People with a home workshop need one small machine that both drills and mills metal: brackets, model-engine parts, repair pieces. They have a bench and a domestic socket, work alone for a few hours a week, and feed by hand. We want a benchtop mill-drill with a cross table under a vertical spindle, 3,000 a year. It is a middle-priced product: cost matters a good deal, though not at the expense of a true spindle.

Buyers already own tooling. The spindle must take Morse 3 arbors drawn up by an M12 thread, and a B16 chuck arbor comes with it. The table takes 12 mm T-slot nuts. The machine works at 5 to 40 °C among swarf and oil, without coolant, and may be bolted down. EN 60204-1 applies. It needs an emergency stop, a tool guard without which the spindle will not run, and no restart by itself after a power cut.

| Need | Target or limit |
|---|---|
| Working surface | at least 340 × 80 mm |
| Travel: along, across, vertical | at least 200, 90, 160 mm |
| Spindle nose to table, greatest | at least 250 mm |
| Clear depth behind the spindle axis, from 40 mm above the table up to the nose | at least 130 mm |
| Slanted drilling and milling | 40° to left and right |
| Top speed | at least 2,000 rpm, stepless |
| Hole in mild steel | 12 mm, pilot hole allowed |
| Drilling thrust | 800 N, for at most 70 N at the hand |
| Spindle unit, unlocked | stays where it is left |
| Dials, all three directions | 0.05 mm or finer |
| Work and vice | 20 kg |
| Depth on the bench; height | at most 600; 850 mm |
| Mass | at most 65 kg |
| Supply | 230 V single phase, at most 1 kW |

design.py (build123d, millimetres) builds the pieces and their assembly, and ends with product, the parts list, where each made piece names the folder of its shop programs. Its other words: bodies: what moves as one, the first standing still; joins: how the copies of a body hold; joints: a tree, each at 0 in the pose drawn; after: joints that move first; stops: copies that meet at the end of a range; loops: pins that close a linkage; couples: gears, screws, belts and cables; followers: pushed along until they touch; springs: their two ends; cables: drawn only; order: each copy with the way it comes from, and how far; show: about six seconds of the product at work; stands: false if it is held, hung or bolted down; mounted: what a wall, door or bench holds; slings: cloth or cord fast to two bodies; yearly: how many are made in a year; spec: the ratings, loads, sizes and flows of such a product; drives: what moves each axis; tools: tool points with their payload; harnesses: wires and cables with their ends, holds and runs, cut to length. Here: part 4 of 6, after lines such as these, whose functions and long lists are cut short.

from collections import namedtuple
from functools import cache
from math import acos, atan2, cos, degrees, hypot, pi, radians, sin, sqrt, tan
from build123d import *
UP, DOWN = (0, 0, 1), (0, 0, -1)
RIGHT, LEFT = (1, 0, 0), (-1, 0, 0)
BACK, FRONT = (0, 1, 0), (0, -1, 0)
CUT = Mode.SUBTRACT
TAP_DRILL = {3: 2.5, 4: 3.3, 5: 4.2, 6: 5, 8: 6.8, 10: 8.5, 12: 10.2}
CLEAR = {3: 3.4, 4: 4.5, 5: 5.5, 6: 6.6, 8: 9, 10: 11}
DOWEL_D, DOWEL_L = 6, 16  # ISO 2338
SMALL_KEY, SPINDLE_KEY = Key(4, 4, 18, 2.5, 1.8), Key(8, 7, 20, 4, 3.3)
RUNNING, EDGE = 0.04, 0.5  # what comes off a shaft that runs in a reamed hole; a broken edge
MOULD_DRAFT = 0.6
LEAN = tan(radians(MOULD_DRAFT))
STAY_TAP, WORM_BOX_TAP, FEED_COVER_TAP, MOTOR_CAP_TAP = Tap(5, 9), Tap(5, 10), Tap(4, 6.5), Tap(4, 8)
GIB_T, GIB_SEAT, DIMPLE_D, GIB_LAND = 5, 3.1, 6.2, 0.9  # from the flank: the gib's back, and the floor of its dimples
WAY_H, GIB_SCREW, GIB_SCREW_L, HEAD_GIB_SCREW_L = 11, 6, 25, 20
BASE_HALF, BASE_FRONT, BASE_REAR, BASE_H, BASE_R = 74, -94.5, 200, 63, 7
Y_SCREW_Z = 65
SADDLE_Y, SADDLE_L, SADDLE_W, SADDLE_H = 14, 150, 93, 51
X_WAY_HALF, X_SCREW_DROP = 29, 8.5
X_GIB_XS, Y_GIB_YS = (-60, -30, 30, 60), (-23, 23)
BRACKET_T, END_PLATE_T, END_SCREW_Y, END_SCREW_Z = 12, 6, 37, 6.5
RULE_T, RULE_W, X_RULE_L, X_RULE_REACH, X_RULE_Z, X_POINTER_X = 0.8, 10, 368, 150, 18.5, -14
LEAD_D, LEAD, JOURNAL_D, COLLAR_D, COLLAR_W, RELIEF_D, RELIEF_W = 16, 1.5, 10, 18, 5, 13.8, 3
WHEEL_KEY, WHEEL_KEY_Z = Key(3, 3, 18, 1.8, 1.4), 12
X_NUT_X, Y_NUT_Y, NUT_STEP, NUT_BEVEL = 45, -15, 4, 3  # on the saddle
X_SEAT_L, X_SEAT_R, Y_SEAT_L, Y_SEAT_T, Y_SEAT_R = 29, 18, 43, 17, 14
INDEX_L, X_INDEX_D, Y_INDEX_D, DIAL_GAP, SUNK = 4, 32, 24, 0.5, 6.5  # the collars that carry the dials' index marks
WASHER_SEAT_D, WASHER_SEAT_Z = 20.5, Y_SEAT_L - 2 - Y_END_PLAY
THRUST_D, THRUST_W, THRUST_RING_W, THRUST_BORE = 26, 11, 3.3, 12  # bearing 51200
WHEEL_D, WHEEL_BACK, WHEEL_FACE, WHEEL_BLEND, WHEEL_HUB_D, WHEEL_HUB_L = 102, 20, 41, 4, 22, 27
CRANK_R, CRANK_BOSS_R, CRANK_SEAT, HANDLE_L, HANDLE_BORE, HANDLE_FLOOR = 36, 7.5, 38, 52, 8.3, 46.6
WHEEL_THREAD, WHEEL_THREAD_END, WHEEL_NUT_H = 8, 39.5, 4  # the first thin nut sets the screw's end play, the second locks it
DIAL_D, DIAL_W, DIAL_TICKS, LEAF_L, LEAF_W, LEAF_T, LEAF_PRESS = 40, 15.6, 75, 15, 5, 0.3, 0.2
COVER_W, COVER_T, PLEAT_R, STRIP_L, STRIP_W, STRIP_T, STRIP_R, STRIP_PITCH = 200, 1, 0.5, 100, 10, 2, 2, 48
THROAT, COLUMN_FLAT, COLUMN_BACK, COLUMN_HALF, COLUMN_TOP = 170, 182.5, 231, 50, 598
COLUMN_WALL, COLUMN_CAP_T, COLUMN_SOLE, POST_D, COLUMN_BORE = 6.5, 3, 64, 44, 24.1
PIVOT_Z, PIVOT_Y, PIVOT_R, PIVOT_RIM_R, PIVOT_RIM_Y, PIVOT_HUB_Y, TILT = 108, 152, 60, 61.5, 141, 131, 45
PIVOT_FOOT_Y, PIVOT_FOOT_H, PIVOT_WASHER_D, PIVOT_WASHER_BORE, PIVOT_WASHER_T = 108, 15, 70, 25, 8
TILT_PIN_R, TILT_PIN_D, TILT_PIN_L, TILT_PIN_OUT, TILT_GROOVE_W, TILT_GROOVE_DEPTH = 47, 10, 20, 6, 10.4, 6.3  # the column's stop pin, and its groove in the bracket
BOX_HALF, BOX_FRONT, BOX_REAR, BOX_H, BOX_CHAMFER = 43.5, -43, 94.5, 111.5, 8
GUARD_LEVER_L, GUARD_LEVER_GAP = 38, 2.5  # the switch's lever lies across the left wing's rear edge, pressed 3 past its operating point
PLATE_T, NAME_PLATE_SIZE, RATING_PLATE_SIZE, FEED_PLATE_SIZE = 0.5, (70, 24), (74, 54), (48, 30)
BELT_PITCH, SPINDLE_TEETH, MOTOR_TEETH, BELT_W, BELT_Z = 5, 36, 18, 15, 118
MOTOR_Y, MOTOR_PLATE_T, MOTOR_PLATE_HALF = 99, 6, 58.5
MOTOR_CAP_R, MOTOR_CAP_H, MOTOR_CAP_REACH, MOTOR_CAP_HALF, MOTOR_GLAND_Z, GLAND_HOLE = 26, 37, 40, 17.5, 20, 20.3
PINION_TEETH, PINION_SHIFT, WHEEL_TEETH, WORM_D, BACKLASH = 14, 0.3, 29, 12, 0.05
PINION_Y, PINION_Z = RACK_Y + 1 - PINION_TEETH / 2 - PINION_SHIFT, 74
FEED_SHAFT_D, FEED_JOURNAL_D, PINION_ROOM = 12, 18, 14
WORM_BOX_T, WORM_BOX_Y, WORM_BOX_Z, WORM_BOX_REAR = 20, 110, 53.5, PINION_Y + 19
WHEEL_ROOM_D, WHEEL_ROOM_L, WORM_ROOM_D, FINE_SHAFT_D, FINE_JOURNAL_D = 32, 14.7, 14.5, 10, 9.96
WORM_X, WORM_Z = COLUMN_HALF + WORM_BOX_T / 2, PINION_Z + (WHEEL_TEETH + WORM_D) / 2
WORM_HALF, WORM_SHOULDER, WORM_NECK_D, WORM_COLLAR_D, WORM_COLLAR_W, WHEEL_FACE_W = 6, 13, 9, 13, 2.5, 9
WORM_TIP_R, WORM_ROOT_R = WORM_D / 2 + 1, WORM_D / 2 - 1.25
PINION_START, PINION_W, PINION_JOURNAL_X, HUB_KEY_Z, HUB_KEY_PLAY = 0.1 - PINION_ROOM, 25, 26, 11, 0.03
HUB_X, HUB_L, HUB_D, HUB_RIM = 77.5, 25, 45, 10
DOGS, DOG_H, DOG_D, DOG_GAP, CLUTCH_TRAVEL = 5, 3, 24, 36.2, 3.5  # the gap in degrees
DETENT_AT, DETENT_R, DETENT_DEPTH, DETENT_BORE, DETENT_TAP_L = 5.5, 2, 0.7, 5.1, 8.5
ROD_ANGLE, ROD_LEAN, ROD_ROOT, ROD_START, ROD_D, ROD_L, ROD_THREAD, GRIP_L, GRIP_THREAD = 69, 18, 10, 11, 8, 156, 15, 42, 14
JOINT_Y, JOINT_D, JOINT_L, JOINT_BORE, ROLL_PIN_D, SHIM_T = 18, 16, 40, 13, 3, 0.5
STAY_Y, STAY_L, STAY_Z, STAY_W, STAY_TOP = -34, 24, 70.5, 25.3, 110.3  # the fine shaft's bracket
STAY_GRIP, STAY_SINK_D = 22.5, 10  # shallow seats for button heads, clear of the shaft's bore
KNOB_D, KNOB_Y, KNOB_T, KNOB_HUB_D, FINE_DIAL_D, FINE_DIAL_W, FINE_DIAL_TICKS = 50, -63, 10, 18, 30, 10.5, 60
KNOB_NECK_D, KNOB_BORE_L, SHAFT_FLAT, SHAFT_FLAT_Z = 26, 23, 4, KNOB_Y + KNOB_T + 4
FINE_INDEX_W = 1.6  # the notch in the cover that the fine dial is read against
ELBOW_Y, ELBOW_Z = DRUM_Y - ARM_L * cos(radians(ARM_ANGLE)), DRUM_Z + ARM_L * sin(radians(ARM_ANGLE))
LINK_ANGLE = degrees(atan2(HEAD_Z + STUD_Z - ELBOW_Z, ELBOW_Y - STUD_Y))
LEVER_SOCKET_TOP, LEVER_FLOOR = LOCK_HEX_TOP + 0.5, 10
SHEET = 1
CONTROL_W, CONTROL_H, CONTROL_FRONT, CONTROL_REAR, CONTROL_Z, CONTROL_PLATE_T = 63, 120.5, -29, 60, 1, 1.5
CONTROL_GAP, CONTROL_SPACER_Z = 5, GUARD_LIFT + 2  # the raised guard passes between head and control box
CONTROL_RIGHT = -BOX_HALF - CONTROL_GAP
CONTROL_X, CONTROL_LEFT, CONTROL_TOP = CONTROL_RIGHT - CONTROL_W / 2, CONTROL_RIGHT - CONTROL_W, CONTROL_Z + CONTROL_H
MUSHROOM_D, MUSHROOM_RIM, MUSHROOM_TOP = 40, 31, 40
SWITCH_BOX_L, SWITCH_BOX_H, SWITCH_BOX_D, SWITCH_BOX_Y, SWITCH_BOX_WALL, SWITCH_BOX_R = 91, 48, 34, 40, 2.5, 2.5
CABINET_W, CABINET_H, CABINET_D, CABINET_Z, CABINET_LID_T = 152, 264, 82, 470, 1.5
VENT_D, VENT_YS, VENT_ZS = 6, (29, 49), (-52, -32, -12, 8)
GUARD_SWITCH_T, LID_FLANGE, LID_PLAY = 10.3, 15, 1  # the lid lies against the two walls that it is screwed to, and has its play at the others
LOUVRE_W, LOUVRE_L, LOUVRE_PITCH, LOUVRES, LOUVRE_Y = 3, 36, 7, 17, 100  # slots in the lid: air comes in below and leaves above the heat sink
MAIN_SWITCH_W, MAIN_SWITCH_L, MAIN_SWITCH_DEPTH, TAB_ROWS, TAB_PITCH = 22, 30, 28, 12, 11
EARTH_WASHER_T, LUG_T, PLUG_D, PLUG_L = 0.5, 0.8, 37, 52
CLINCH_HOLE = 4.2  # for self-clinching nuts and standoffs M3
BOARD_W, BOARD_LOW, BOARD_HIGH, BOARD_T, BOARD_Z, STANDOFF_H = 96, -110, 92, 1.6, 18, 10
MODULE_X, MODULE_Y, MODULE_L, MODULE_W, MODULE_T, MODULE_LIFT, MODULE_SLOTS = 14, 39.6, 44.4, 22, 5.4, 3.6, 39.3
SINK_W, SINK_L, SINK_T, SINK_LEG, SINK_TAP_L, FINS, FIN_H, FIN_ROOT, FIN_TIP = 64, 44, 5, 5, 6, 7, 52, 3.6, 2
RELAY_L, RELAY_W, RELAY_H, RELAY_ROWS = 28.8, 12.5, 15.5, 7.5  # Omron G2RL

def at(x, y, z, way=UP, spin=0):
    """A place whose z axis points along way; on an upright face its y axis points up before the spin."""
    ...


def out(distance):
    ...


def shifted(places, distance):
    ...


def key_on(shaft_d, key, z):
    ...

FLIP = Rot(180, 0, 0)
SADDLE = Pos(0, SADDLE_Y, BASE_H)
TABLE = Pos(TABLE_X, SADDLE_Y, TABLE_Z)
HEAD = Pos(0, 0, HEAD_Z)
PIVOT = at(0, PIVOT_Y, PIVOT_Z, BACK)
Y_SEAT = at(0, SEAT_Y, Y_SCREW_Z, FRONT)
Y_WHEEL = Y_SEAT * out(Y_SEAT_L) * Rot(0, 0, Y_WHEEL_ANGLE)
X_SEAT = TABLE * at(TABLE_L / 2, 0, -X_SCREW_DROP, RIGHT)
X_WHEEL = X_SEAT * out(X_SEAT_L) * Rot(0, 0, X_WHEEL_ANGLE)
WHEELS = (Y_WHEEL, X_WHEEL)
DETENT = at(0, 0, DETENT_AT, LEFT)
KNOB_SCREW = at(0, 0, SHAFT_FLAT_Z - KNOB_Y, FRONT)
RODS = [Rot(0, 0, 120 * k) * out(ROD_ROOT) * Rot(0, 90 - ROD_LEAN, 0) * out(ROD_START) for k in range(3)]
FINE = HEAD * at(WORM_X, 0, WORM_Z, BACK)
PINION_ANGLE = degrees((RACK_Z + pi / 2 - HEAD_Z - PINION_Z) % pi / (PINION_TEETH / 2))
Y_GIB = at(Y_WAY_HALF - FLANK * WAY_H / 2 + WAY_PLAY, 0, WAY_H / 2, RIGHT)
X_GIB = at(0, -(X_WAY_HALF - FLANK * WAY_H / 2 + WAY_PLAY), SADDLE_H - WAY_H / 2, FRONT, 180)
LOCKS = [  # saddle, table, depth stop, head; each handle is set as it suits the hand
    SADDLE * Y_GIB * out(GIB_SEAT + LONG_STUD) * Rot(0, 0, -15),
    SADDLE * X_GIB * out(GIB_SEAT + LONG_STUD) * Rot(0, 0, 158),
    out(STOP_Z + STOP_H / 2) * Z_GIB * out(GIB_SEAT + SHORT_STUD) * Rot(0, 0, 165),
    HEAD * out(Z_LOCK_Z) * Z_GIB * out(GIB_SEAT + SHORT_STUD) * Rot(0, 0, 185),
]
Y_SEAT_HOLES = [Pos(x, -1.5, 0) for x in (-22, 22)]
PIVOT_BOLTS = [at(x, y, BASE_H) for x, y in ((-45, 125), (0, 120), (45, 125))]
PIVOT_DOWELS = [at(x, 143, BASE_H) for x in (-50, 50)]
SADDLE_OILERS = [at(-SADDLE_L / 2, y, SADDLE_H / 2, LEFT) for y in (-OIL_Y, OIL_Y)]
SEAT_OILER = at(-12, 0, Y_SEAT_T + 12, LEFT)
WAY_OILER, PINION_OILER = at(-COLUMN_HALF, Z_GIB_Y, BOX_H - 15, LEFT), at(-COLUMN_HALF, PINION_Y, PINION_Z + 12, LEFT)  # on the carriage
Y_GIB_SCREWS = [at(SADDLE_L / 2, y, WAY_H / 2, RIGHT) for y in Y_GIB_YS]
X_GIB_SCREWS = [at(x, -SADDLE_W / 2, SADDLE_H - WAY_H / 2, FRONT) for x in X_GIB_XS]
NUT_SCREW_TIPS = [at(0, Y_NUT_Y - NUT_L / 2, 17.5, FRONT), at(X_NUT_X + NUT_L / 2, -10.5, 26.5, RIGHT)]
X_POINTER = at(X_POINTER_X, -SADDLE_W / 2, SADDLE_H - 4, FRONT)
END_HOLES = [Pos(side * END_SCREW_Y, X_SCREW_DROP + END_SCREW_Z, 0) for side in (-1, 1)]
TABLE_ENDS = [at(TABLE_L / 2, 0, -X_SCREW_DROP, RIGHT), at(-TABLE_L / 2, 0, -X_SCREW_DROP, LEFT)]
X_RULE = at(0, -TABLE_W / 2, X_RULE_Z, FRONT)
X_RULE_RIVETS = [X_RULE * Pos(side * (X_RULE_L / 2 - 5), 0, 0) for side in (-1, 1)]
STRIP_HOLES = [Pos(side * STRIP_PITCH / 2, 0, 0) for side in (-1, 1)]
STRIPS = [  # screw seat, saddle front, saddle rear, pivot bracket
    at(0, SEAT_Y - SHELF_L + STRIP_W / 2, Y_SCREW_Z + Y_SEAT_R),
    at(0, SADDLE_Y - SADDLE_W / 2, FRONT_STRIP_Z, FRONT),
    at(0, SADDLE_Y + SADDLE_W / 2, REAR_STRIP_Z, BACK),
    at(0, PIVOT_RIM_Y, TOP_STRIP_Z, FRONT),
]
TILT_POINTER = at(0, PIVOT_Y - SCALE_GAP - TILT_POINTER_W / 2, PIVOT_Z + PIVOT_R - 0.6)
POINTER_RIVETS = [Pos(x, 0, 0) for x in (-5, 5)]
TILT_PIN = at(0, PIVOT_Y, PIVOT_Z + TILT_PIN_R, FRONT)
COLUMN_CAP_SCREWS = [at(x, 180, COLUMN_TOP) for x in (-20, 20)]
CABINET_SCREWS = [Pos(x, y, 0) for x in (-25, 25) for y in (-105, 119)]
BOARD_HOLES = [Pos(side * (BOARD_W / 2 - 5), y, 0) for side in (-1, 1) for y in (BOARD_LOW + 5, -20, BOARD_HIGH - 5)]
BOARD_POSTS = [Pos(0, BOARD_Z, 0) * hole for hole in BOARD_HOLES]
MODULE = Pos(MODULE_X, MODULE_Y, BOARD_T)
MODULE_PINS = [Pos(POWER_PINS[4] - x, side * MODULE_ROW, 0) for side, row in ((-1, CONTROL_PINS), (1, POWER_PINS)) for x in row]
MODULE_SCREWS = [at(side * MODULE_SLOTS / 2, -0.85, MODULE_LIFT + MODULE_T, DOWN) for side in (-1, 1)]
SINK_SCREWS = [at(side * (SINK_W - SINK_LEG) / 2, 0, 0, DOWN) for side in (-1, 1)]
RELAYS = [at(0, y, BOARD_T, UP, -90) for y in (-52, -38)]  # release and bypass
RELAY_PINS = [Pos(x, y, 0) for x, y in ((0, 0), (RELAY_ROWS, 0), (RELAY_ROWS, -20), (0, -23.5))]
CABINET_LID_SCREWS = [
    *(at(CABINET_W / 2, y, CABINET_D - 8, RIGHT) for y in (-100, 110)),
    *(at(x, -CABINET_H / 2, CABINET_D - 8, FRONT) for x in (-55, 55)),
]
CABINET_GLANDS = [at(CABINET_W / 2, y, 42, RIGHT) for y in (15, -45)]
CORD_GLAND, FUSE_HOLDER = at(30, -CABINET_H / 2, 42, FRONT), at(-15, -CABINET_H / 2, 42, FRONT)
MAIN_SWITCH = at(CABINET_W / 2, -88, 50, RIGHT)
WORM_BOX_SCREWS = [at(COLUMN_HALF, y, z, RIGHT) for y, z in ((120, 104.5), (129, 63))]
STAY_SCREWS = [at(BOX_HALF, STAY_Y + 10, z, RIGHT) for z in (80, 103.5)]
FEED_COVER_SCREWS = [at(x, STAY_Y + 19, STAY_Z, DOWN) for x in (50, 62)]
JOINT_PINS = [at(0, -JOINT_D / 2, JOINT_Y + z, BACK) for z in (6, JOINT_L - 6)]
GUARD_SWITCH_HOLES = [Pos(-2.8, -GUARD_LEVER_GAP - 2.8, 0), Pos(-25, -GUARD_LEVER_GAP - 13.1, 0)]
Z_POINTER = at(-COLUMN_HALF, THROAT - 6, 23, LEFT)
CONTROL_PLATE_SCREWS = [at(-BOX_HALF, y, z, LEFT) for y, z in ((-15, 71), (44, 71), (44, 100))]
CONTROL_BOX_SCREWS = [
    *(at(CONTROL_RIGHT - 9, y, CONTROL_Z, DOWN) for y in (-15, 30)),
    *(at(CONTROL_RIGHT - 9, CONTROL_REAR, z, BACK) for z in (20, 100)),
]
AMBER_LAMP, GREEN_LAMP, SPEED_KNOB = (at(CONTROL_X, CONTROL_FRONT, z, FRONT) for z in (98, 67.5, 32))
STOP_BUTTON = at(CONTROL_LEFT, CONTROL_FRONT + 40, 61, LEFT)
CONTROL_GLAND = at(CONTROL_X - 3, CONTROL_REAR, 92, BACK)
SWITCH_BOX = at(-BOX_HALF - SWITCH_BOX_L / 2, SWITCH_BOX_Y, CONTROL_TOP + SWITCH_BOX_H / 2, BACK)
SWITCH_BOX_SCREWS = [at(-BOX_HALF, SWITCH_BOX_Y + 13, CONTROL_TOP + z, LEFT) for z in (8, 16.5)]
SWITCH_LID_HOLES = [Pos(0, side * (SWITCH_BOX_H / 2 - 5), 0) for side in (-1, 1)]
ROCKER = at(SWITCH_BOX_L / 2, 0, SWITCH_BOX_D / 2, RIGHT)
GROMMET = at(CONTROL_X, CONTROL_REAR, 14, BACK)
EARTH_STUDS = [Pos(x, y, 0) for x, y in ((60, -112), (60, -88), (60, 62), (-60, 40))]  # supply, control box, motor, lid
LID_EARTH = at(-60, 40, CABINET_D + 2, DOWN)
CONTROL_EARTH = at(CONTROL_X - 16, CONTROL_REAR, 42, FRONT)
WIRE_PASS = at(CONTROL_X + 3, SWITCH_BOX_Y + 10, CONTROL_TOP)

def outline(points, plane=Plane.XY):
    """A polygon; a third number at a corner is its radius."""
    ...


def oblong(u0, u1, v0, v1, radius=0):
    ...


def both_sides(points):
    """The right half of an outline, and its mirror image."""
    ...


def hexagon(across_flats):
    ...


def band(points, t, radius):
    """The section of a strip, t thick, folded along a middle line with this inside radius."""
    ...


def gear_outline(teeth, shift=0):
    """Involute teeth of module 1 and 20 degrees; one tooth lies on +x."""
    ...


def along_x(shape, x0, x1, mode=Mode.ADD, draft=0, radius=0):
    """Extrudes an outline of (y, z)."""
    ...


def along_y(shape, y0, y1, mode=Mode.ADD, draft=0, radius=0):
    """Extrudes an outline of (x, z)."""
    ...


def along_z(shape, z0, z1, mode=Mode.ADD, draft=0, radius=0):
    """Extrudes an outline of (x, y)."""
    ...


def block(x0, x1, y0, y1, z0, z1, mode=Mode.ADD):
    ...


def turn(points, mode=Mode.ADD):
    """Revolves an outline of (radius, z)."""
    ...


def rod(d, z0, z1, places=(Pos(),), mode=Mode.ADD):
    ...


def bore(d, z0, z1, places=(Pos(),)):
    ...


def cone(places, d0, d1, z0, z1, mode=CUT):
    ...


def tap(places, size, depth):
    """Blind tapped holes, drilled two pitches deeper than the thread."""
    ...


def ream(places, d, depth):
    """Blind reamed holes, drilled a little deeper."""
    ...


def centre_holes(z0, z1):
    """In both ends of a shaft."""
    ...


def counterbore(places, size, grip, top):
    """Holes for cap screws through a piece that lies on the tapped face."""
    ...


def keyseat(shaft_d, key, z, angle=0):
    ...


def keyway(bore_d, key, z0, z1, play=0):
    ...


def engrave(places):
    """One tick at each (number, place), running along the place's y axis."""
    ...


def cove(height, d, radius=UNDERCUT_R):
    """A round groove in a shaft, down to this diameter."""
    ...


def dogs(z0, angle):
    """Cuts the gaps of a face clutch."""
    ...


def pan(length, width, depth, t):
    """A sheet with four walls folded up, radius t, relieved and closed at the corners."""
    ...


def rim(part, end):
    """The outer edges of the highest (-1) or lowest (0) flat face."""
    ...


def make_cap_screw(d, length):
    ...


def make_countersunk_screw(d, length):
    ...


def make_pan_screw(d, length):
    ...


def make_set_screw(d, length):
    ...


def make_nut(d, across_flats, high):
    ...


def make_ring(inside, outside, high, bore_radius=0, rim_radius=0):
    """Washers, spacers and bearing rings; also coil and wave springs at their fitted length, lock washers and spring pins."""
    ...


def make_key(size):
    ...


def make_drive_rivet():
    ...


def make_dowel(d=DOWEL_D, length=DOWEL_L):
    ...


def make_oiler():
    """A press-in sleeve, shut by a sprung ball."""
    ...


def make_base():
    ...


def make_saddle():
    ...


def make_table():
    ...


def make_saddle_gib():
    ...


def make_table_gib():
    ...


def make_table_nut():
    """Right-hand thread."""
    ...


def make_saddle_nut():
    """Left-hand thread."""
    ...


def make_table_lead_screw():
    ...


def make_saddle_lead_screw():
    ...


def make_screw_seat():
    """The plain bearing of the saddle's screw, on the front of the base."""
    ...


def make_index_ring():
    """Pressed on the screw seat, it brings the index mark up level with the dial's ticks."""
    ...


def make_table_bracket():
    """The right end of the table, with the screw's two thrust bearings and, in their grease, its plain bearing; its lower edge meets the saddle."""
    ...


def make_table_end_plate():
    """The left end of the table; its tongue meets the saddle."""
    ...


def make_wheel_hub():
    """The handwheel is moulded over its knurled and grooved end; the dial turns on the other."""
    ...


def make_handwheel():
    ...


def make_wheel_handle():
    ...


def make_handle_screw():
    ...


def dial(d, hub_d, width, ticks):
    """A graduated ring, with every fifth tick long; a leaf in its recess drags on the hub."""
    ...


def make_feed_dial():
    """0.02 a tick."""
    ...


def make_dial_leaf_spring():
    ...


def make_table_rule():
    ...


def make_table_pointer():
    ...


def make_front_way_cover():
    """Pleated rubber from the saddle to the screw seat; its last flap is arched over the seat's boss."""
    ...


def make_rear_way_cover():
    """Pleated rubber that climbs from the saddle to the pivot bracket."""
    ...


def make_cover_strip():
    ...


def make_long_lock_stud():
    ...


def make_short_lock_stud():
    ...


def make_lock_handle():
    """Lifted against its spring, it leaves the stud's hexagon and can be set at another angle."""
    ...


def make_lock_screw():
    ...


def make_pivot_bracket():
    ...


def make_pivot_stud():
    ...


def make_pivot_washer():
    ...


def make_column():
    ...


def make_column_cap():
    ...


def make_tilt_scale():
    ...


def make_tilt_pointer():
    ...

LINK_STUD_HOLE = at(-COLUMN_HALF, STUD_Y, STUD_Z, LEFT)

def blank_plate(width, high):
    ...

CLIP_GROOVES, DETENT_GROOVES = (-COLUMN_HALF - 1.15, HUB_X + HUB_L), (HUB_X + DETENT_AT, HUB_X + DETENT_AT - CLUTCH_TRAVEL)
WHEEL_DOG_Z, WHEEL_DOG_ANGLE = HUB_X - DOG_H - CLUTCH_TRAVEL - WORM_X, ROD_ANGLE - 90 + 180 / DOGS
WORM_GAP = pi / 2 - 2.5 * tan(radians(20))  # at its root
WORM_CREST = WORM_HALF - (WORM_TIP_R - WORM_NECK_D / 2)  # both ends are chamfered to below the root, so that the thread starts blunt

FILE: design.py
WORM_BLANK = [(0, -WORM_HALF), (WORM_NECK_D / 2, -WORM_HALF), (WORM_TIP_R, -WORM_CREST), (WORM_TIP_R, WORM_CREST), (WORM_NECK_D / 2, WORM_HALF), (0, WORM_HALF)]


def make_pinion_shaft():
    """z runs from left to right through the carriage; the hub slides on the right end, over two detent grooves."""
    shaft, journal = (FEED_SHAFT_D - RUNNING) / 2, (FEED_JOURNAL_D - RUNNING) / 2
    left, right = -COLUMN_HALF - 4, CLIP_GROOVES[1] + 5
    with BuildPart() as pinion:
        turn([(0, left), (shaft - 0.8, left), (shaft, left + 0.8), (shaft, PINION_JOURNAL_X), (journal - 0.3, PINION_JOURNAL_X), (journal, PINION_JOURNAL_X + 1),
              (journal, COLUMN_HALF), (shaft, COLUMN_HALF), (shaft, right - 0.8), (shaft - 0.8, right), (0, right)])
        centre_holes(left, right)
        along_z(gear_outline(PINION_TEETH, PINION_SHIFT), PINION_START, PINION_START + PINION_W)
        for z in CLIP_GROOVES:
            turn(oblong(5.75, 7, z, z + 1.1), CUT)
        for z in DETENT_GROOVES:
            cove(z, 2 * (shaft - DETENT_DEPTH), DETENT_R)
        keyseat(FEED_SHAFT_D, SMALL_KEY, HUB_X + HUB_KEY_Z, ROD_ANGLE - PINION_ANGLE)
    return pinion.part


def make_worm_wheel():
    """Rides freely on the pinion shaft; z = 0 is the worm's plane."""
    twist = degrees(WHEEL_FACE_W / WORM_D / (WHEEL_TEETH / 2))
    section = (out(-WHEEL_FACE_W / 2) * Rot(0, 0, -twist / 2) * gear_outline(WHEEL_TEETH)).face()
    with BuildPart() as wheel:
        add(Solid.extrude_linear_with_rotation(section, (0, 0, -WHEEL_FACE_W / 2), (0, 0, WHEEL_FACE_W), twist))
        rod(DOG_D, 0.1 - WORM_BOX_T / 2, WHEEL_DOG_Z + DOG_H)
        bore(FEED_SHAFT_D, -WORM_BOX_T, WORM_BOX_T)
        dogs(WHEEL_DOG_Z, WHEEL_DOG_ANGLE)
    return wheel.part


def make_worm():
    """Module 1, one start, right-hand, cut on its shaft; z = 0 is the mesh."""
    tip, root, slope = WORM_TIP_R, WORM_ROOT_R, tan(radians(20))
    shaft, collar, front = FINE_JOURNAL_D / 2, WORM_COLLAR_W - WORM_SHOULDER, JOINT_Y + JOINT_L - JOINT_BORE + 0.5 - PINION_Y
    wide, narrow = WORM_GAP / 2 + (tip + 0.2 - root) * slope, WORM_GAP / 2
    with BuildPart() as groove:
        sweep(outline([(root, -narrow), (tip + 0.2, -wide), (tip + 0.2, wide), (root, narrow)], Plane.XZ), Edge.make_helix(pi, pi, WORM_D / 2), is_frenet=True)
    with BuildPart() as worm:
        revolve(outline(WORM_BLANK, Plane.XZ.rotated((0, 0, 45))), Axis.Z)
        for k in range(-3, 3):
            add(out(k * pi) * groove.part, mode=CUT)
        turn([(0, -WORM_HALF), (WORM_NECK_D / 2, -WORM_HALF), (WORM_NECK_D / 2, collar), (WORM_COLLAR_D / 2, collar), (WORM_COLLAR_D / 2, -WORM_SHOULDER),
              (shaft, -WORM_SHOULDER), (shaft, front + 0.5), (shaft - 0.5, front), (0, front)])
        bore(ROLL_PIN_D, 0, JOINT_D, [out(-PINION_Y) * JOINT_PINS[1]])
    return worm.part


WORM_BOX = [(WORM_BOX_Y, WORM_BOX_Z), (WORM_BOX_REAR - 13, WORM_BOX_Z), (WORM_BOX_REAR, PINION_Z - 3), (WORM_BOX_REAR, BOX_H - 19), (PINION_Y, BOX_H), (WORM_BOX_Y, BOX_H)]
WORM_THRUST_Y = PINION_Y - WORM_SHOULDER - 0.05


def make_worm_box():
    """x = 0 lies on the carriage."""
    axle, worm = [at(0, PINION_Y, PINION_Z, RIGHT)], [at(WORM_BOX_T / 2, 0, WORM_Z, BACK)]
    with BuildPart() as box:
        along_x(WORM_BOX, 0, WORM_BOX_T)
        chamfer(box.faces().sort_by(Axis.X)[-1].edges(), EDGE)
        bore(WHEEL_ROOM_D, 0, WHEEL_ROOM_L, axle)
        bore(DOG_D + 0.5, 0, WORM_BOX_T, axle)
        bore(FINE_SHAFT_D, WORM_BOX_Y, WORM_BOX_REAR, worm)
        bore(WORM_ROOM_D, WORM_THRUST_Y, WORM_BOX_REAR, worm)
        counterbore(shifted(WORM_BOX_SCREWS, -COLUMN_HALF), WORM_BOX_TAP.size, WORM_BOX_T - SUNK, WORM_BOX_T)
    return box.part


def make_worm_sleeve():
    """Takes the worm's thrust between the universal joint and the worm box; a shim, chosen at assembly, sets the end play."""
    return make_ring(10.1, 14, WORM_BOX_Y - JOINT_Y - JOINT_L - SHIM_T - 0.05)

def make_universal_joint():
    with BuildPart() as joint:
        rod(JOINT_D, 0, JOINT_L)
        for z0, z1 in ((0, JOINT_BORE), (JOINT_L - JOINT_BORE, JOINT_L)):
            bore(FINE_SHAFT_D, z0, z1)
        with Locations(out(JOINT_L / 2)), PolarLocations(JOINT_D / 2, 4, 45):
            Box(6, 3, 11, mode=CUT)
        bore(ROLL_PIN_D, 0, JOINT_D, [out(-JOINT_Y) * pin for pin in JOINT_PINS])
    return joint.part


def make_fine_feed_shaft():
    front, rear = KNOB_Y + 6, JOINT_Y + JOINT_BORE - 0.5
    with BuildPart() as shaft:
        rod(FINE_JOURNAL_D, front, rear)
        chamfer(shaft.edges().filter_by(GeomType.CIRCLE), 0.5)
        bore(ROLL_PIN_D, 0, JOINT_D, JOINT_PINS[:1])
        # flat for the knob's set screw
        block(-5, 5, -5, -SHAFT_FLAT, SHAFT_FLAT_Z - 3, SHAFT_FLAT_Z + 3, CUT)
    return shaft.part


def make_fine_feed_bracket():
    """x = 0 lies on the spindle box."""
    screws = shifted(STAY_SCREWS, -BOX_HALF)
    with BuildPart() as bracket:
        block(0, STAY_W, STAY_Y, STAY_Y + STAY_L, STAY_Z, STAY_TOP)
        chamfer(bracket.edges().filter_by(Axis.Y).group_by(Axis.X)[-1], 1)
        bore(FINE_SHAFT_D, 0, STAY_L, [at(WORM_X - BOX_HALF, STAY_Y, WORM_Z, BACK)])
        bore(CLEAR[STAY_TAP.size], 0, STAY_GRIP, screws)
        bore(STAY_SINK_D, STAY_GRIP, STAY_W, screws)
        tap([Pos(-BOX_HALF, 0, 0) * hole for hole in FEED_COVER_SCREWS], *FEED_COVER_TAP)
    return bracket.part


def make_fine_feed_knob():
    """The rim is knurled; z = 0 is its face."""
    end, hub = STAY_Y - KNOB_Y - 0.2, KNOB_HUB_D / 2 - 0.03
    shoulder = end - FINE_DIAL_W - 0.1
    with BuildPart() as knob:
        turn([(0, 0), (KNOB_D / 2 - 1, 0), (KNOB_D / 2, 1), (KNOB_D / 2, KNOB_T - 1), (KNOB_D / 2 - 1, KNOB_T), (KNOB_NECK_D / 2, KNOB_T), (KNOB_NECK_D / 2, shoulder),
              (hub, shoulder), (hub, end), (0, end)])
        ream([out(end)], FINE_SHAFT_D, KNOB_BORE_L)
        bore(4, 0, KNOB_NECK_D / 2, [KNOB_SCREW])
    return knob.part


def make_fine_feed_dial():
    """0.025 a tick."""
    return dial(FINE_DIAL_D, KNOB_HUB_D, FINE_DIAL_W, FINE_DIAL_TICKS)


def make_fine_feed_cover():
    x, low, high = COLUMN_HALF + WORM_BOX_T - SHEET / 2, STAY_Z - SHEET / 2, BOX_H - SHEET / 2
    with BuildPart() as cover:
        along_y(band([(BOX_HALF + 0.5, low), (x, low), (x, high), (BOX_HALF + 0.5, high)], SHEET, SHEET), STAY_Y, WORM_BOX_Y - 0.3)
        block(BOX_HALF, COLUMN_HALF + 0.5, BOX_REAR - 0.5, WORM_BOX_Y, 0, BOX_H, CUT)
        bore(CLEAR[4], 0, SHEET, FEED_COVER_SCREWS)
        along_z([(WORM_X + x, y) for x, y in both_sides([(FINE_INDEX_W / 2, STAY_Y), (FINE_INDEX_W / 8, STAY_Y + INDEX_L)])], BOX_H - SHEET, BOX_H, CUT)
    return cover.part


def make_feed_hub():
    """The three rods stand square on its cone."""
    radius, face = HUB_D / 2, HUB_D / 2 - (HUB_L - HUB_RIM) * tan(radians(ROD_LEAN))
    with BuildPart() as hub:
        turn([(0, -DOG_H), (DOG_D / 2, -DOG_H), (DOG_D / 2, 0), (radius - 1, 0), (radius, 1), (radius, HUB_RIM), (face, HUB_L, 1), (0, HUB_L)])
        bore(FEED_SHAFT_D, -DOG_H, HUB_L)
        dogs(-DOG_H, 0)
        keyway(FEED_SHAFT_D, SMALL_KEY, -DOG_H, HUB_L, HUB_KEY_PLAY)
        bore(ROD_D, 0, HUB_D / 2, RODS)
        bore(TAP_DRILL[ROD_D], -ROD_START, 0, RODS)
        bore(DETENT_BORE, 0, HUB_D / 2, [DETENT])
        bore(6, HUB_D / 2 - DETENT_TAP_L, HUB_D / 2, [DETENT])
    return hub.part


@cache
def make_feed_rod():
    with BuildPart() as lever:
        rod(ROD_D, 0, ROD_L)
        chamfer(lever.edges().filter_by(GeomType.CIRCLE), 0.8)
    return lever.part


@cache
def make_feed_grip():
    """Hollow behind its thread."""
    core, relief = TAP_DRILL[ROD_D] / 2, GRIP_THREAD + 3
    with BuildPart() as grip:
        turn([(core, 0), (6.8, 0, 0.6), (6.8, 2.5), (6.3, 4, 2), (8.6, 25, 60), (8, GRIP_L - 0.3, 2), (0, GRIP_L), (0, GRIP_L - 4), (core - 0.4, GRIP_L - 4, 1.5), (core, relief)])
        bore(ROD_D, 0, GRIP_THREAD)
    return grip.part


# ---------------------------------------------------------------- electrics

CONTROL_BOX = at(CONTROL_LEFT, (CONTROL_FRONT + CONTROL_REAR) / 2, CONTROL_Z + CONTROL_H / 2, RIGHT)
FASCIA = at(CONTROL_X, CONTROL_FRONT, CONTROL_Z + CONTROL_H / 2, FRONT)
PANEL_HOLES = [(AMBER_LAMP, 10.2), (GREEN_LAMP, 10.2), (SPEED_KNOB, 10.2)]
SPEED_TICKS = [FASCIA.inverse() * SPEED_KNOB * Rot(0, 0, 27 * k) * Pos(0, 12.5, PLATE_T) for k in range(-5, 6)]


def make_control_box():
    """A pan that opens toward the head; z = 0 is its left side."""
    holes = [*PANEL_HOLES, (STOP_BUTTON, 22.3), (CONTROL_GLAND, GLAND_HOLE), (WIRE_PASS, 10), (GROMMET, 8), (CONTROL_EARTH * FLIP, 4),
             *((place, CLEAR[3]) for place in CONTROL_BOX_SCREWS)]
    with BuildPart() as box:
        pan(CONTROL_REAR - CONTROL_FRONT, CONTROL_H, CONTROL_W - 0.2, SHEET)
        for place, d in holes:
            bore(d, -SHEET, 0, [CONTROL_BOX.inverse() * place])
    return box.part


def make_control_spacer():
    with BuildPart() as spacer:
        along_x(oblong(CONTROL_FRONT, CONTROL_REAR, CONTROL_SPACER_Z, BOX_H, 2), CONTROL_RIGHT, -BOX_HALF)
        bore(CLEAR[5], 0, CONTROL_GAP, CONTROL_PLATE_SCREWS)
    return spacer.part


def make_control_plate():
    """Screwed to the spindle box; the control box is screwed to its two flanges."""
    t = CONTROL_PLATE_T
    x, reach, low, rear = CONTROL_RIGHT - t / 2, CONTROL_RIGHT - 14, CONTROL_Z + SHEET, CONTROL_REAR - SHEET
    with BuildPart() as plate:
        along_y(band([(reach, low + t / 2), (x, low + t / 2), (x, CONTROL_TOP - 2)], t, t), CONTROL_FRONT + 2, rear - 4)
        along_z(band([(reach, rear - t / 2), (x, rear - t / 2), (x, CONTROL_FRONT + 2)], t, t), low + 4, CONTROL_TOP - 2)
        bore(CLEAR[5], CONTROL_GAP, CONTROL_GAP + t, CONTROL_PLATE_SCREWS)
        bore(CLINCH_HOLE, -SHEET - t, 0, CONTROL_BOX_SCREWS)
    return plate.part


def make_fascia():
    with BuildPart() as fascia:
        add(blank_plate(CONTROL_W - 5, CONTROL_H - 4))
        for place, d in PANEL_HOLES:
            bore(d, 0, PLATE_T, [FASCIA.inverse() * place])
        engrave([(1, tick) for tick in SPEED_TICKS])
    return fascia.part


@cache
def make_lamp():
    with BuildPart() as lamp:
        turn([(0, 8), (4.8, 8, 2), (5, 3), (6.5, 3, 0.8), (6.5, 0), (5, 0), (5, -18), (0, -18)])
        for x in (-2.5, 2.5):
            block(x - 0.25, x + 0.25, -1.4, 1.4, -24, -18)
    return lamp.part


def make_potentiometer():
    """z = 0 bears on the inside of the panel."""
    with BuildPart() as body:
        rod(24, -16, 0)
        rod(10, 0, 7)
        bore(6.05, -5, 7)
    return body.part


def make_potentiometer_shaft():
    with BuildPart() as shaft:
        rod(6, -5, 16)
        block(-3, 3, 1.5, 3, 8, 16, CUT)
    return shaft.part


def make_speed_knob():
    with BuildPart() as knob:
        turn([(0, 18), (9.5, 18, 1), (10.3, 4), (11.5, 3), (11.5, 0), (8.7, 0), (8.4, 6.5), (0, 6.5)])
        with Locations(out(12)), PolarLocations(10.3, 24):
            Cylinder(0.7, 14, mode=CUT)
        with BuildSketch(Plane.XY.offset(6.5)):
            Circle(2.98)
            with Locations((0, 3)):
                Rectangle(6, 3, mode=CUT)
        extrude(amount=8, mode=CUT)
    return knob.part


def make_stop_switch():
    """For a 22 mm panel hole, with its contact block."""
    with BuildPart() as switch:
        turn([(0, -34), (10, -34), (10, -14), (11, -14), (11, 0), (14.5, 0), (14.5, 9, 1.5), (7.05, 9), (7.05, -4), (0, -4)])
    return switch.part


def make_stop_button():
    with BuildPart() as button:
        with BuildSketch(Plane.XZ):
            with BuildLine():
                Polyline((0, MUSHROOM_TOP), (0, 0), (7, 0), (7, 14), (12, 14), (12, MUSHROOM_RIM - 4), (MUSHROOM_D / 2, MUSHROOM_RIM - 3), (MUSHROOM_D / 2, MUSHROOM_RIM))
                TangentArc((0, MUSHROOM_TOP), (MUSHROOM_D / 2, MUSHROOM_RIM), tangent=RIGHT)
            make_face()
        revolve(axis=Axis.Z)
    return button.part


def make_guard_switch():
    """A V3 miniature switch; at either height the guard holds its lever in at y = 0."""
    with BuildPart() as switch:
        along_z(oblong(-27.8, 0, -GUARD_LEVER_GAP - 15.9, -GUARD_LEVER_GAP, 2), 0, GUARD_SWITCH_T)
        along_z(band([(-3, -GUARD_LEVER_GAP), (-3, -0.25), (-GUARD_LEVER_L, -0.25)], 0.5, 0.5), 3, 7.3)
        block(-9, -6, -GUARD_LEVER_GAP, -0.5, 3, 7.3)
        bore(3.1, 0, GUARD_SWITCH_T, GUARD_SWITCH_HOLES)
    return switch.part


SWITCH_PLAN = oblong(-SWITCH_BOX_L / 2, SWITCH_BOX_L / 2, -SWITCH_BOX_H / 2, SWITCH_BOX_H / 2, SWITCH_BOX_R)


def switch_room(mode):
    x, y = SWITCH_BOX_L / 2 - SWITCH_BOX_WALL + 0.25, SWITCH_BOX_H / 2 - SWITCH_BOX_WALL
    along_z(oblong(-x, x, -y, y, 1.5), SWITCH_BOX_D, SWITCH_BOX_WALL, mode, MOULD_DRAFT, 1)


def make_switch_box():
    """Holds the reversing switch; open to the rear. Its ends are square, for the belt cover and the switch."""
    x, y, wall = SWITCH_BOX_L / 2, SWITCH_BOX_H / 2, SWITCH_BOX_WALL
    with BuildPart() as box:
        along_x(both_sides([(y - LEAN * SWITCH_BOX_D, 0), (y, SWITCH_BOX_D)]), -x, x)
        fillet(box.edges().group_by(Axis.Z)[1], SWITCH_BOX_R)
        fillet(rim(box, 0), 1.5)
        switch_room(CUT)
        # open screw ports for the lid
        cone(SWITCH_LID_HOLES, 6.9, 6.2, wall, SWITCH_BOX_D, Mode.ADD)
        cone(SWITCH_LID_HOLES, 1.8, 2.45, wall, SWITCH_BOX_D)
        along_z(oblong(-0.83, 0.83, *(hole.position.Y for hole in SWITCH_LID_HOLES)), SWITCH_BOX_D, wall, CUT, MOULD_DRAFT)
        bore(CLEAR[4], 0, wall + 1, [SWITCH_BOX.inverse() * place for place in SWITCH_BOX_SCREWS])
        bore(8, 0, wall + 1, [SWITCH_BOX.inverse() * WIRE_PASS])
        with Locations(ROCKER):
            Box(19.2, 12.9, 2 * wall + 1, mode=CUT)
    return box.part


def make_switch_box_lid():
    with BuildPart() as lid:
        along_z(SWITCH_PLAN, 0, SWITCH_BOX_WALL, draft=2, radius=1)
        bore(3.2, 0, SWITCH_BOX_WALL, SWITCH_LID_HOLES)
    return lid.part


def make_reversing_switch():
    with BuildPart() as switch:
        block(-10.5, 10.5, -7.5, 7.5, 0, 2)
        block(-9.5, 9.5, -6.35, 6.35, -11, 0)
        along_y([(-8.3, 2), (8.3, 2), (8.3, 5), (-8.3, 3)], -5, 5)
        along_y(both_sides([(10, -SWITCH_BOX_WALL), (9.5, -7)]), -2, 2)
        for x in (-3.5, 3.5):
            block(x - 0.4, x + 0.4, -2.4, 2.4, -17, -11)
    return switch.part


def make_main_switch():
    """A two-pole rocker that snaps into the cabinet's wall, with four 6.3 tabs."""
    x, y = MAIN_SWITCH_L / 2, MAIN_SWITCH_W / 2
    with BuildPart() as switch:
        along_z(oblong(-x - 1.5, x + 1.5, -y - 1.5, y + 1.5, 1), 0, 2)
        block(-x, x, -y, y, 9 - MAIN_SWITCH_DEPTH, 0)
        along_y([(-12, 2), (12, 2), (12, 7), (-12, 3)], -9, 9)
        along_y(both_sides([(x + 0.6, -SHEET), (x, -8)]), -4, 4)
        with Locations(out(4.5 - MAIN_SWITCH_DEPTH)), GridLocations(TAB_ROWS, TAB_PITCH, 2, 2):
            Box(0.8, 6.3, 9)
    return switch.part


def make_cabinet():
    """z = 0 lies on the column's back."""
    with BuildPart() as cabinet:
        pan(CABINET_W, CABINET_H, CABINET_D, SHEET)
        bore(VENT_D, -SHEET, 0, [at(-CABINET_W / 2, z, y, LEFT) for y in VENT_YS for z in VENT_ZS])
        with Locations(MAIN_SWITCH):
            Box(MAIN_SWITCH_L + 0.2, MAIN_SWITCH_W + 0.2, 2 * SHEET, mode=CUT)
        bore(CLEAR[5], 0, SHEET, CABINET_SCREWS)
        bore(CLINCH_HOLE, 0, SHEET, BOARD_POSTS)
        bore(4, 0, SHEET, EARTH_STUDS)
        for d, places in ((CLEAR[3], CABINET_LID_SCREWS), (GLAND_HOLE, CABINET_GLANDS), (16.3, [CORD_GLAND]), (12.3, [FUSE_HOLDER])):
            bore(d, -SHEET, 0, places)
    return cabinet.part


CABINET_LID = Pos(LID_PLAY / 2, -LID_PLAY / 2, CABINET_D + 2) * Rot(0, 180, 0)


def make_cabinet_lid():
    with BuildPart() as lid:
        pan(CABINET_W - 2 * SHEET - LID_PLAY, CABINET_H - 2 * SHEET - LID_PLAY, LID_FLANGE, CABINET_LID_T)
        with BuildSketch(), GridLocations(LOUVRE_PITCH, 2 * LOUVRE_Y, LOUVRES, 2):
            SlotOverall(LOUVRE_L, LOUVRE_W, rotation=90)
        extrude(amount=CABINET_LID_T, mode=CUT)
        bore(CLINCH_HOLE, -SHEET - CABINET_LID_T, 0, [CABINET_LID.inverse() * place for place in CABINET_LID_SCREWS])
        bore(4, 0, CABINET_LID_T, [CABINET_LID.inverse() * LID_EARTH])
    return lid.part


def make_drive_board():
    with BuildPart() as board:
        along_z(oblong(-BOARD_W / 2, BOARD_W / 2, BOARD_LOW, BOARD_HIGH), 0, BOARD_T)
        bore(3.2, 0, BOARD_T, BOARD_HOLES + [MODULE * hole for hole in SINK_SCREWS])
        bore(1.1, -BOARD_T, 0, [MODULE * pin for pin in MODULE_PINS])
        bore(1.3, -BOARD_T, 0, [relay * pin for relay in RELAYS for pin in RELAY_PINS])
    return board.part


@cache
def make_relay():
    with BuildPart() as relay:
        block((RELAY_ROWS - RELAY_W) / 2, (RELAY_ROWS + RELAY_W) / 2, 2.3 - RELAY_L, 2.3, 0, RELAY_H)
        rod(0.8, -3.5, 0, RELAY_PINS)
    return relay.part


def make_power_module():
    """Six IGBTs with their gate drivers; z = 0 is the board's face."""
    top = MODULE_LIFT + MODULE_T
    with BuildPart() as module:
        block(-MODULE_L / 2, MODULE_L / 2, -MODULE_W / 2, MODULE_W / 2, MODULE_LIFT, top)
        with BuildSketch(), Locations(*((1.2 * hole.position.X, hole.position.Y) for hole in MODULE_SCREWS)):
            SlotCenterToCenter(0.2 * MODULE_SLOTS, 3.2)
        extrude(amount=top, mode=CUT)
        for x, y, _ in (pin.position for pin in MODULE_PINS):
            along_x(band([(y / 2, top - 3), (y, top - 3), (y, -BOARD_T - 1.5)], 0.5, 0.4), x - 0.35, x + 0.35)
    return module.part


def sink_section():
    """Tapered fins on a bridge that stands over the power module."""
    edge, seat = SINK_W / 2, MODULE_LIFT + MODULE_T
    root, tip = seat + SINK_T, seat + SINK_T + FIN_H
    fin = both_sides([(FIN_ROOT / 2, root, 2), (FIN_TIP / 2, tip, 0.6)])
    fins = [((edge - FIN_ROOT / 2) * (1 - 2 * k / (FINS - 1)) + x, z, radius) for k in range(FINS) for x, z, radius in fin]
    return [*both_sides([(-edge, 0, 0.4), (SINK_LEG - edge, 0, 0.4), (SINK_LEG - edge, seat, 1)]), *fins[1:-1]]


def make_heat_sink():
    with BuildPart() as sink:
        along_y(sink_section(), -SINK_L / 2, SINK_L / 2)
        tap(MODULE_SCREWS + SINK_SCREWS, 3, SINK_TAP_L)
    return sink.part


@cache
def make_conduit_gland():
    """M20, with a snap collar for corrugated conduit."""
    with BuildPart() as gland:
        turn([(0, -9), (10, -9), (10, 0), (13, 0), (13, 8), (14.5, 9), (14.5, 30, 3), (12, 34), (9.6, 34), (9.6, 9), (0, 9)])
        along_z(hexagon(26), 0, 8)
        bore(11, -9, 9)
        with Locations(out(24)), PolarLocations(14, 4, 45):
            Box(2, 9, 9, mode=CUT)
    return gland.part


def make_cord_gland():
    with BuildPart() as gland:
        turn([(0, -8), (8, -8), (8, 0), (7.6, 3.5), (7.6, 5.5), (10.6, 5.5), (10.6, 19), (7.6, 25), (0, 25)])
        along_z(hexagon(19), 0, 3.5)
        bore(7, -8, 25)
    return gland.part


def make_grommet():
    """Its two halves pinch the guard switch's lead as they snap into the wall."""
    with BuildPart() as grommet:
        turn([(1.5, 3, 0.8), (5.5, 3, 1), (5.5, 0), (4, 0), (4, -SHEET), (4.3, -SHEET), (3.6, -SHEET - 5), (1.5, -SHEET - 5, 0.8)])
    return grommet.part


@cache
def make_earth_stud():
    """Self-clinching, M4."""
    with BuildPart() as stud:
        turn([(0, 0), (2, 0), (2, 11.5), (1.55, 12), (0, 12)])
    return stud.part


def make_mains_plug():
    """CEE 7/7; z = 0 is its face."""
    with BuildPart() as plug:
        turn([(0, 0), (PLUG_D / 2, 0, 1), (PLUG_D / 2, 20, 2), (10, 32, 6), (6, 36), (5, PLUG_L), (0, PLUG_L)])
        rod(4.8, -19, 0, [Pos(x, 0, 0) for x in (-9.5, 9.5)])
        fillet(plug.edges().group_by(Axis.Z)[0], 2)
    return plug.part


def make_fuse_holder():
    with BuildPart() as holder:
        turn([(0, -28), (5, -28), (5, -10), (6, -10), (6, 0), (7.5, 0), (7.5, 3), (6, 3), (6, 10, 1), (0, 10)])
    return holder.part


# ---------------------------------------------------------------- the machine

def leaf_on(hub_d, z):
    return Pos(hub_d / 2 - LEAF_PRESS, 0, z) * Rot(0, 90, 0) * Rot(0, 0, 90)


CRANKS = [wheel * Pos(CRANK_R, 0, 0) for wheel in WHEELS]
ELBOW = at(-COLUMN_HALF, ELBOW_Y, ELBOW_Z, LEFT, LINK_ANGLE)
STUD = HEAD * LINK_STUD_HOLE
MOTOR_PULLEY = HEAD * Pos(0, MOTOR_Y, BELT_Z - 0.5)
FINE_DIAL = FINE * out(STAY_Y - 0.2) * FLIP
KNOB = HEAD * SPEED_KNOB
Y_NUT = SADDLE * at(0, Y_NUT_Y, Y_SCREW_Z - BASE_H, FRONT, 180)
X_NUT = SADDLE * at(X_NUT_X, 0, SADDLE_H - X_SCREW_DROP, RIGHT)

if __name__ == "__main__":
    assembly = Compound(children=[
        Pos() * make_base(),  # Base-1
        SADDLE * make_saddle(),  # Saddle-1
        SADDLE * Y_GIB * make_saddle_gib(),  # Saddle gib-1
        SADDLE * X_GIB * make_table_gib(),  # Table gib-1
        *[SADDLE * Y_GIB * Pos(u, 0, GIB_SEAT + GIB_SCREW_L) * make_set_screw(GIB_SCREW, GIB_SCREW_L) for u in Y_GIB_YS],  # Gib screw
        *[SADDLE * X_GIB * Pos(-x, 0, GIB_SEAT + GIB_SCREW_L) * make_set_screw(GIB_SCREW, GIB_SCREW_L) for x in X_GIB_XS],  # Gib screw
        *[SADDLE * place * make_nut(6, 10, 5.2) for place in Y_GIB_SCREWS + X_GIB_SCREWS],  # Gib nut
        Y_NUT * make_saddle_nut(),  # Saddle nut-1
        X_NUT * make_table_nut(),  # Table nut-1
        *[SADDLE * tip * out(16) * make_set_screw(6, 16) for tip in NUT_SCREW_TIPS],  # Feed nut screw
        Y_SEAT * make_screw_seat(),  # Screw seat-1
        Y_SEAT * out(Y_SEAT_L - DIAL_GAP - INDEX_L) * make_index_ring(),  # Index ring-1
        *[place * make_oiler() for place in (*(SADDLE * hole for hole in SADDLE_OILERS), Y_SEAT * SEAT_OILER, HEAD * WAY_OILER, HEAD * PINION_OILER)],  # Oiler
        *[Y_SEAT * hole * out(Y_SEAT_T - SUNK) * make_cap_screw(6, 20) for hole in Y_SEAT_HOLES],  # Seat screw
        Y_WHEEL * out(WASHER_SEAT_Z - Y_SEAT_L) * make_ring(10.5, 20, 2),  # Thrust washer-1
        Y_WHEEL * make_saddle_lead_screw(),  # Saddle lead screw-1
        TABLE * make_table(),  # Table-1
        X_SEAT * make_table_bracket(),  # Table bracket-1
        TABLE * TABLE_ENDS[1] * make_table_end_plate(),  # Table end plate-1
        *[X_SEAT * hole * out(BRACKET_T - SUNK) * make_cap_screw(6, 16) for hole in END_HOLES],  # Table end screw
        *[TABLE * TABLE_ENDS[1] * hole * out(END_PLATE_T) * make_cap_screw(6, 16) for hole in END_HOLES],  # Table end screw
        *[X_SEAT * out(z) * make_ring(JOURNAL_D, THRUST_D, THRUST_RING_W) for z in (0, X_SEAT_L - THRUST_RING_W)],  # Thrust bearing shaft ring
        *[X_SEAT * out(z) * make_ring(THRUST_BORE, THRUST_D, THRUST_W - THRUST_RING_W) for z in (THRUST_RING_W, X_SEAT_L - THRUST_W)],  # Thrust bearing housing ring
        X_WHEEL * make_table_lead_screw(),  # Table lead screw-1
        *[wheel * key_on(JOURNAL_D, WHEEL_KEY, WHEEL_KEY_Z) * make_key(WHEEL_KEY) for wheel in WHEELS],  # Wheel key
        *[wheel * out(0.2) * make_feed_dial() for wheel in WHEELS],  # Feed dial
        *[wheel * leaf_on(WHEEL_HUB_D, 0.2 + DIAL_W - LEAF_W / 2) * make_dial_leaf_spring() for wheel in WHEELS],  # Dial leaf spring
        *[wheel * make_wheel_hub() for wheel in WHEELS],  # Wheel hub
        *[wheel * make_handwheel() for wheel in WHEELS],  # Handwheel
        *[wheel * out(WHEEL_HUB_L) * make_ring(8.4, 16, 1.6) for wheel in WHEELS],  # Wheel washer
        *[wheel * out(WHEEL_HUB_L + 1.6) * make_nut(8, 13, WHEEL_NUT_H) for wheel in WHEELS],  # Wheel nut
        *[wheel * at(0, 0, WHEEL_HUB_L + 1.6 + WHEEL_NUT_H, UP, 20) * make_nut(8, 13, WHEEL_NUT_H) for wheel in WHEELS],  # Wheel jam nut
        *[crank * out(CRANK_SEAT + 0.2) * make_wheel_handle() for crank in CRANKS],  # Wheel handle
        *[crank * out(CRANK_SEAT) * Rot(0, 0, 130) * make_handle_screw() for crank in CRANKS],  # Handle screw
        *[crank * out(WHEEL_BACK + 0.3) * make_nut(6, 10, 5.2) for crank in CRANKS],  # Handle nut

        TABLE * X_RULE * make_table_rule(),  # Table rule-1
        *[TABLE * hole * out(RULE_T) * make_drive_rivet() for hole in X_RULE_RIVETS],  # Drive rivet
        SADDLE * X_POINTER * make_table_pointer(),  # Table pointer-1
        *[place * out(RULE_T) * make_pan_screw(3, 6) for place in (SADDLE * X_POINTER, HEAD * Z_POINTER)],  # Pointer screw
        Pos() * make_front_way_cover(),  # Front way cover-1
        Pos() * make_rear_way_cover(),  # Rear way cover-1
        *[strip * out(COVER_T) * make_cover_strip() for strip in STRIPS],  # Cover strip
        *[strip * hole * out(COVER_T + STRIP_T) * make_pan_screw(4, 8) for strip in STRIPS for hole in STRIP_HOLES],  # Strip screw
        *[lock * make_long_lock_stud() for lock in LOCKS[:2]],  # Long lock stud
        *[lock * make_short_lock_stud() for lock in LOCKS[2:]],  # Short lock stud
        *[lock * make_lock_handle() for lock in LOCKS],  # Lock handle
        *[lock * out(LEVER_FLOOR) * make_ring(7, 8.6, 11) for lock in LOCKS],  # Lock spring
        *[lock * make_lock_screw() for lock in LOCKS],  # Lock screw
        Pos() * make_pivot_bracket(),  # Pivot bracket-1
        *[hole * out(-DOWEL_L / 2) * make_dowel() for hole in PIVOT_DOWELS],  # Dowel
        *[bolt * out(PIVOT_FOOT_H) * make_ring(10.2, 18, 2.2) for bolt in PIVOT_BOLTS],  # Bracket washer
        *[bolt * out(PIVOT_FOOT_H + 2.2) * make_cap_screw(10, 30) for bolt in PIVOT_BOLTS],  # Bracket bolt
        PIVOT * out(PIVOT_HUB_Y - PIVOT_Y) * make_pivot_stud(),  # Pivot stud-1
        PIVOT * out(COLUMN_BACK - PIVOT_Y) * make_pivot_washer(),  # Pivot washer-1
        PIVOT * out(COLUMN_BACK - PIVOT_Y + PIVOT_WASHER_T) * make_nut(24, 36, 21.5),  # Pivot nut-1
        TILT_POINTER * make_tilt_pointer(),  # Tilt pointer-1
        *[TILT_POINTER * hole * out(RULE_T) * make_drive_rivet() for hole in POINTER_RIVETS],  # Drive rivet
        Pos() * make_column(),  # Column-1
        TILT_PIN * out(TILT_PIN_OUT - TILT_PIN_L) * make_dowel(TILT_PIN_D, TILT_PIN_L),  # Tilt pin-1
        out(COLUMN_TOP) * make_column_cap(),  # Column cap-1
        *[hole * out(COLUMN_CAP_T) * make_countersunk_screw(4, 10) for hole in COLUMN_CAP_SCREWS],  # Column cap screw
        PIVOT * make_tilt_scale(),  # Tilt scale-1
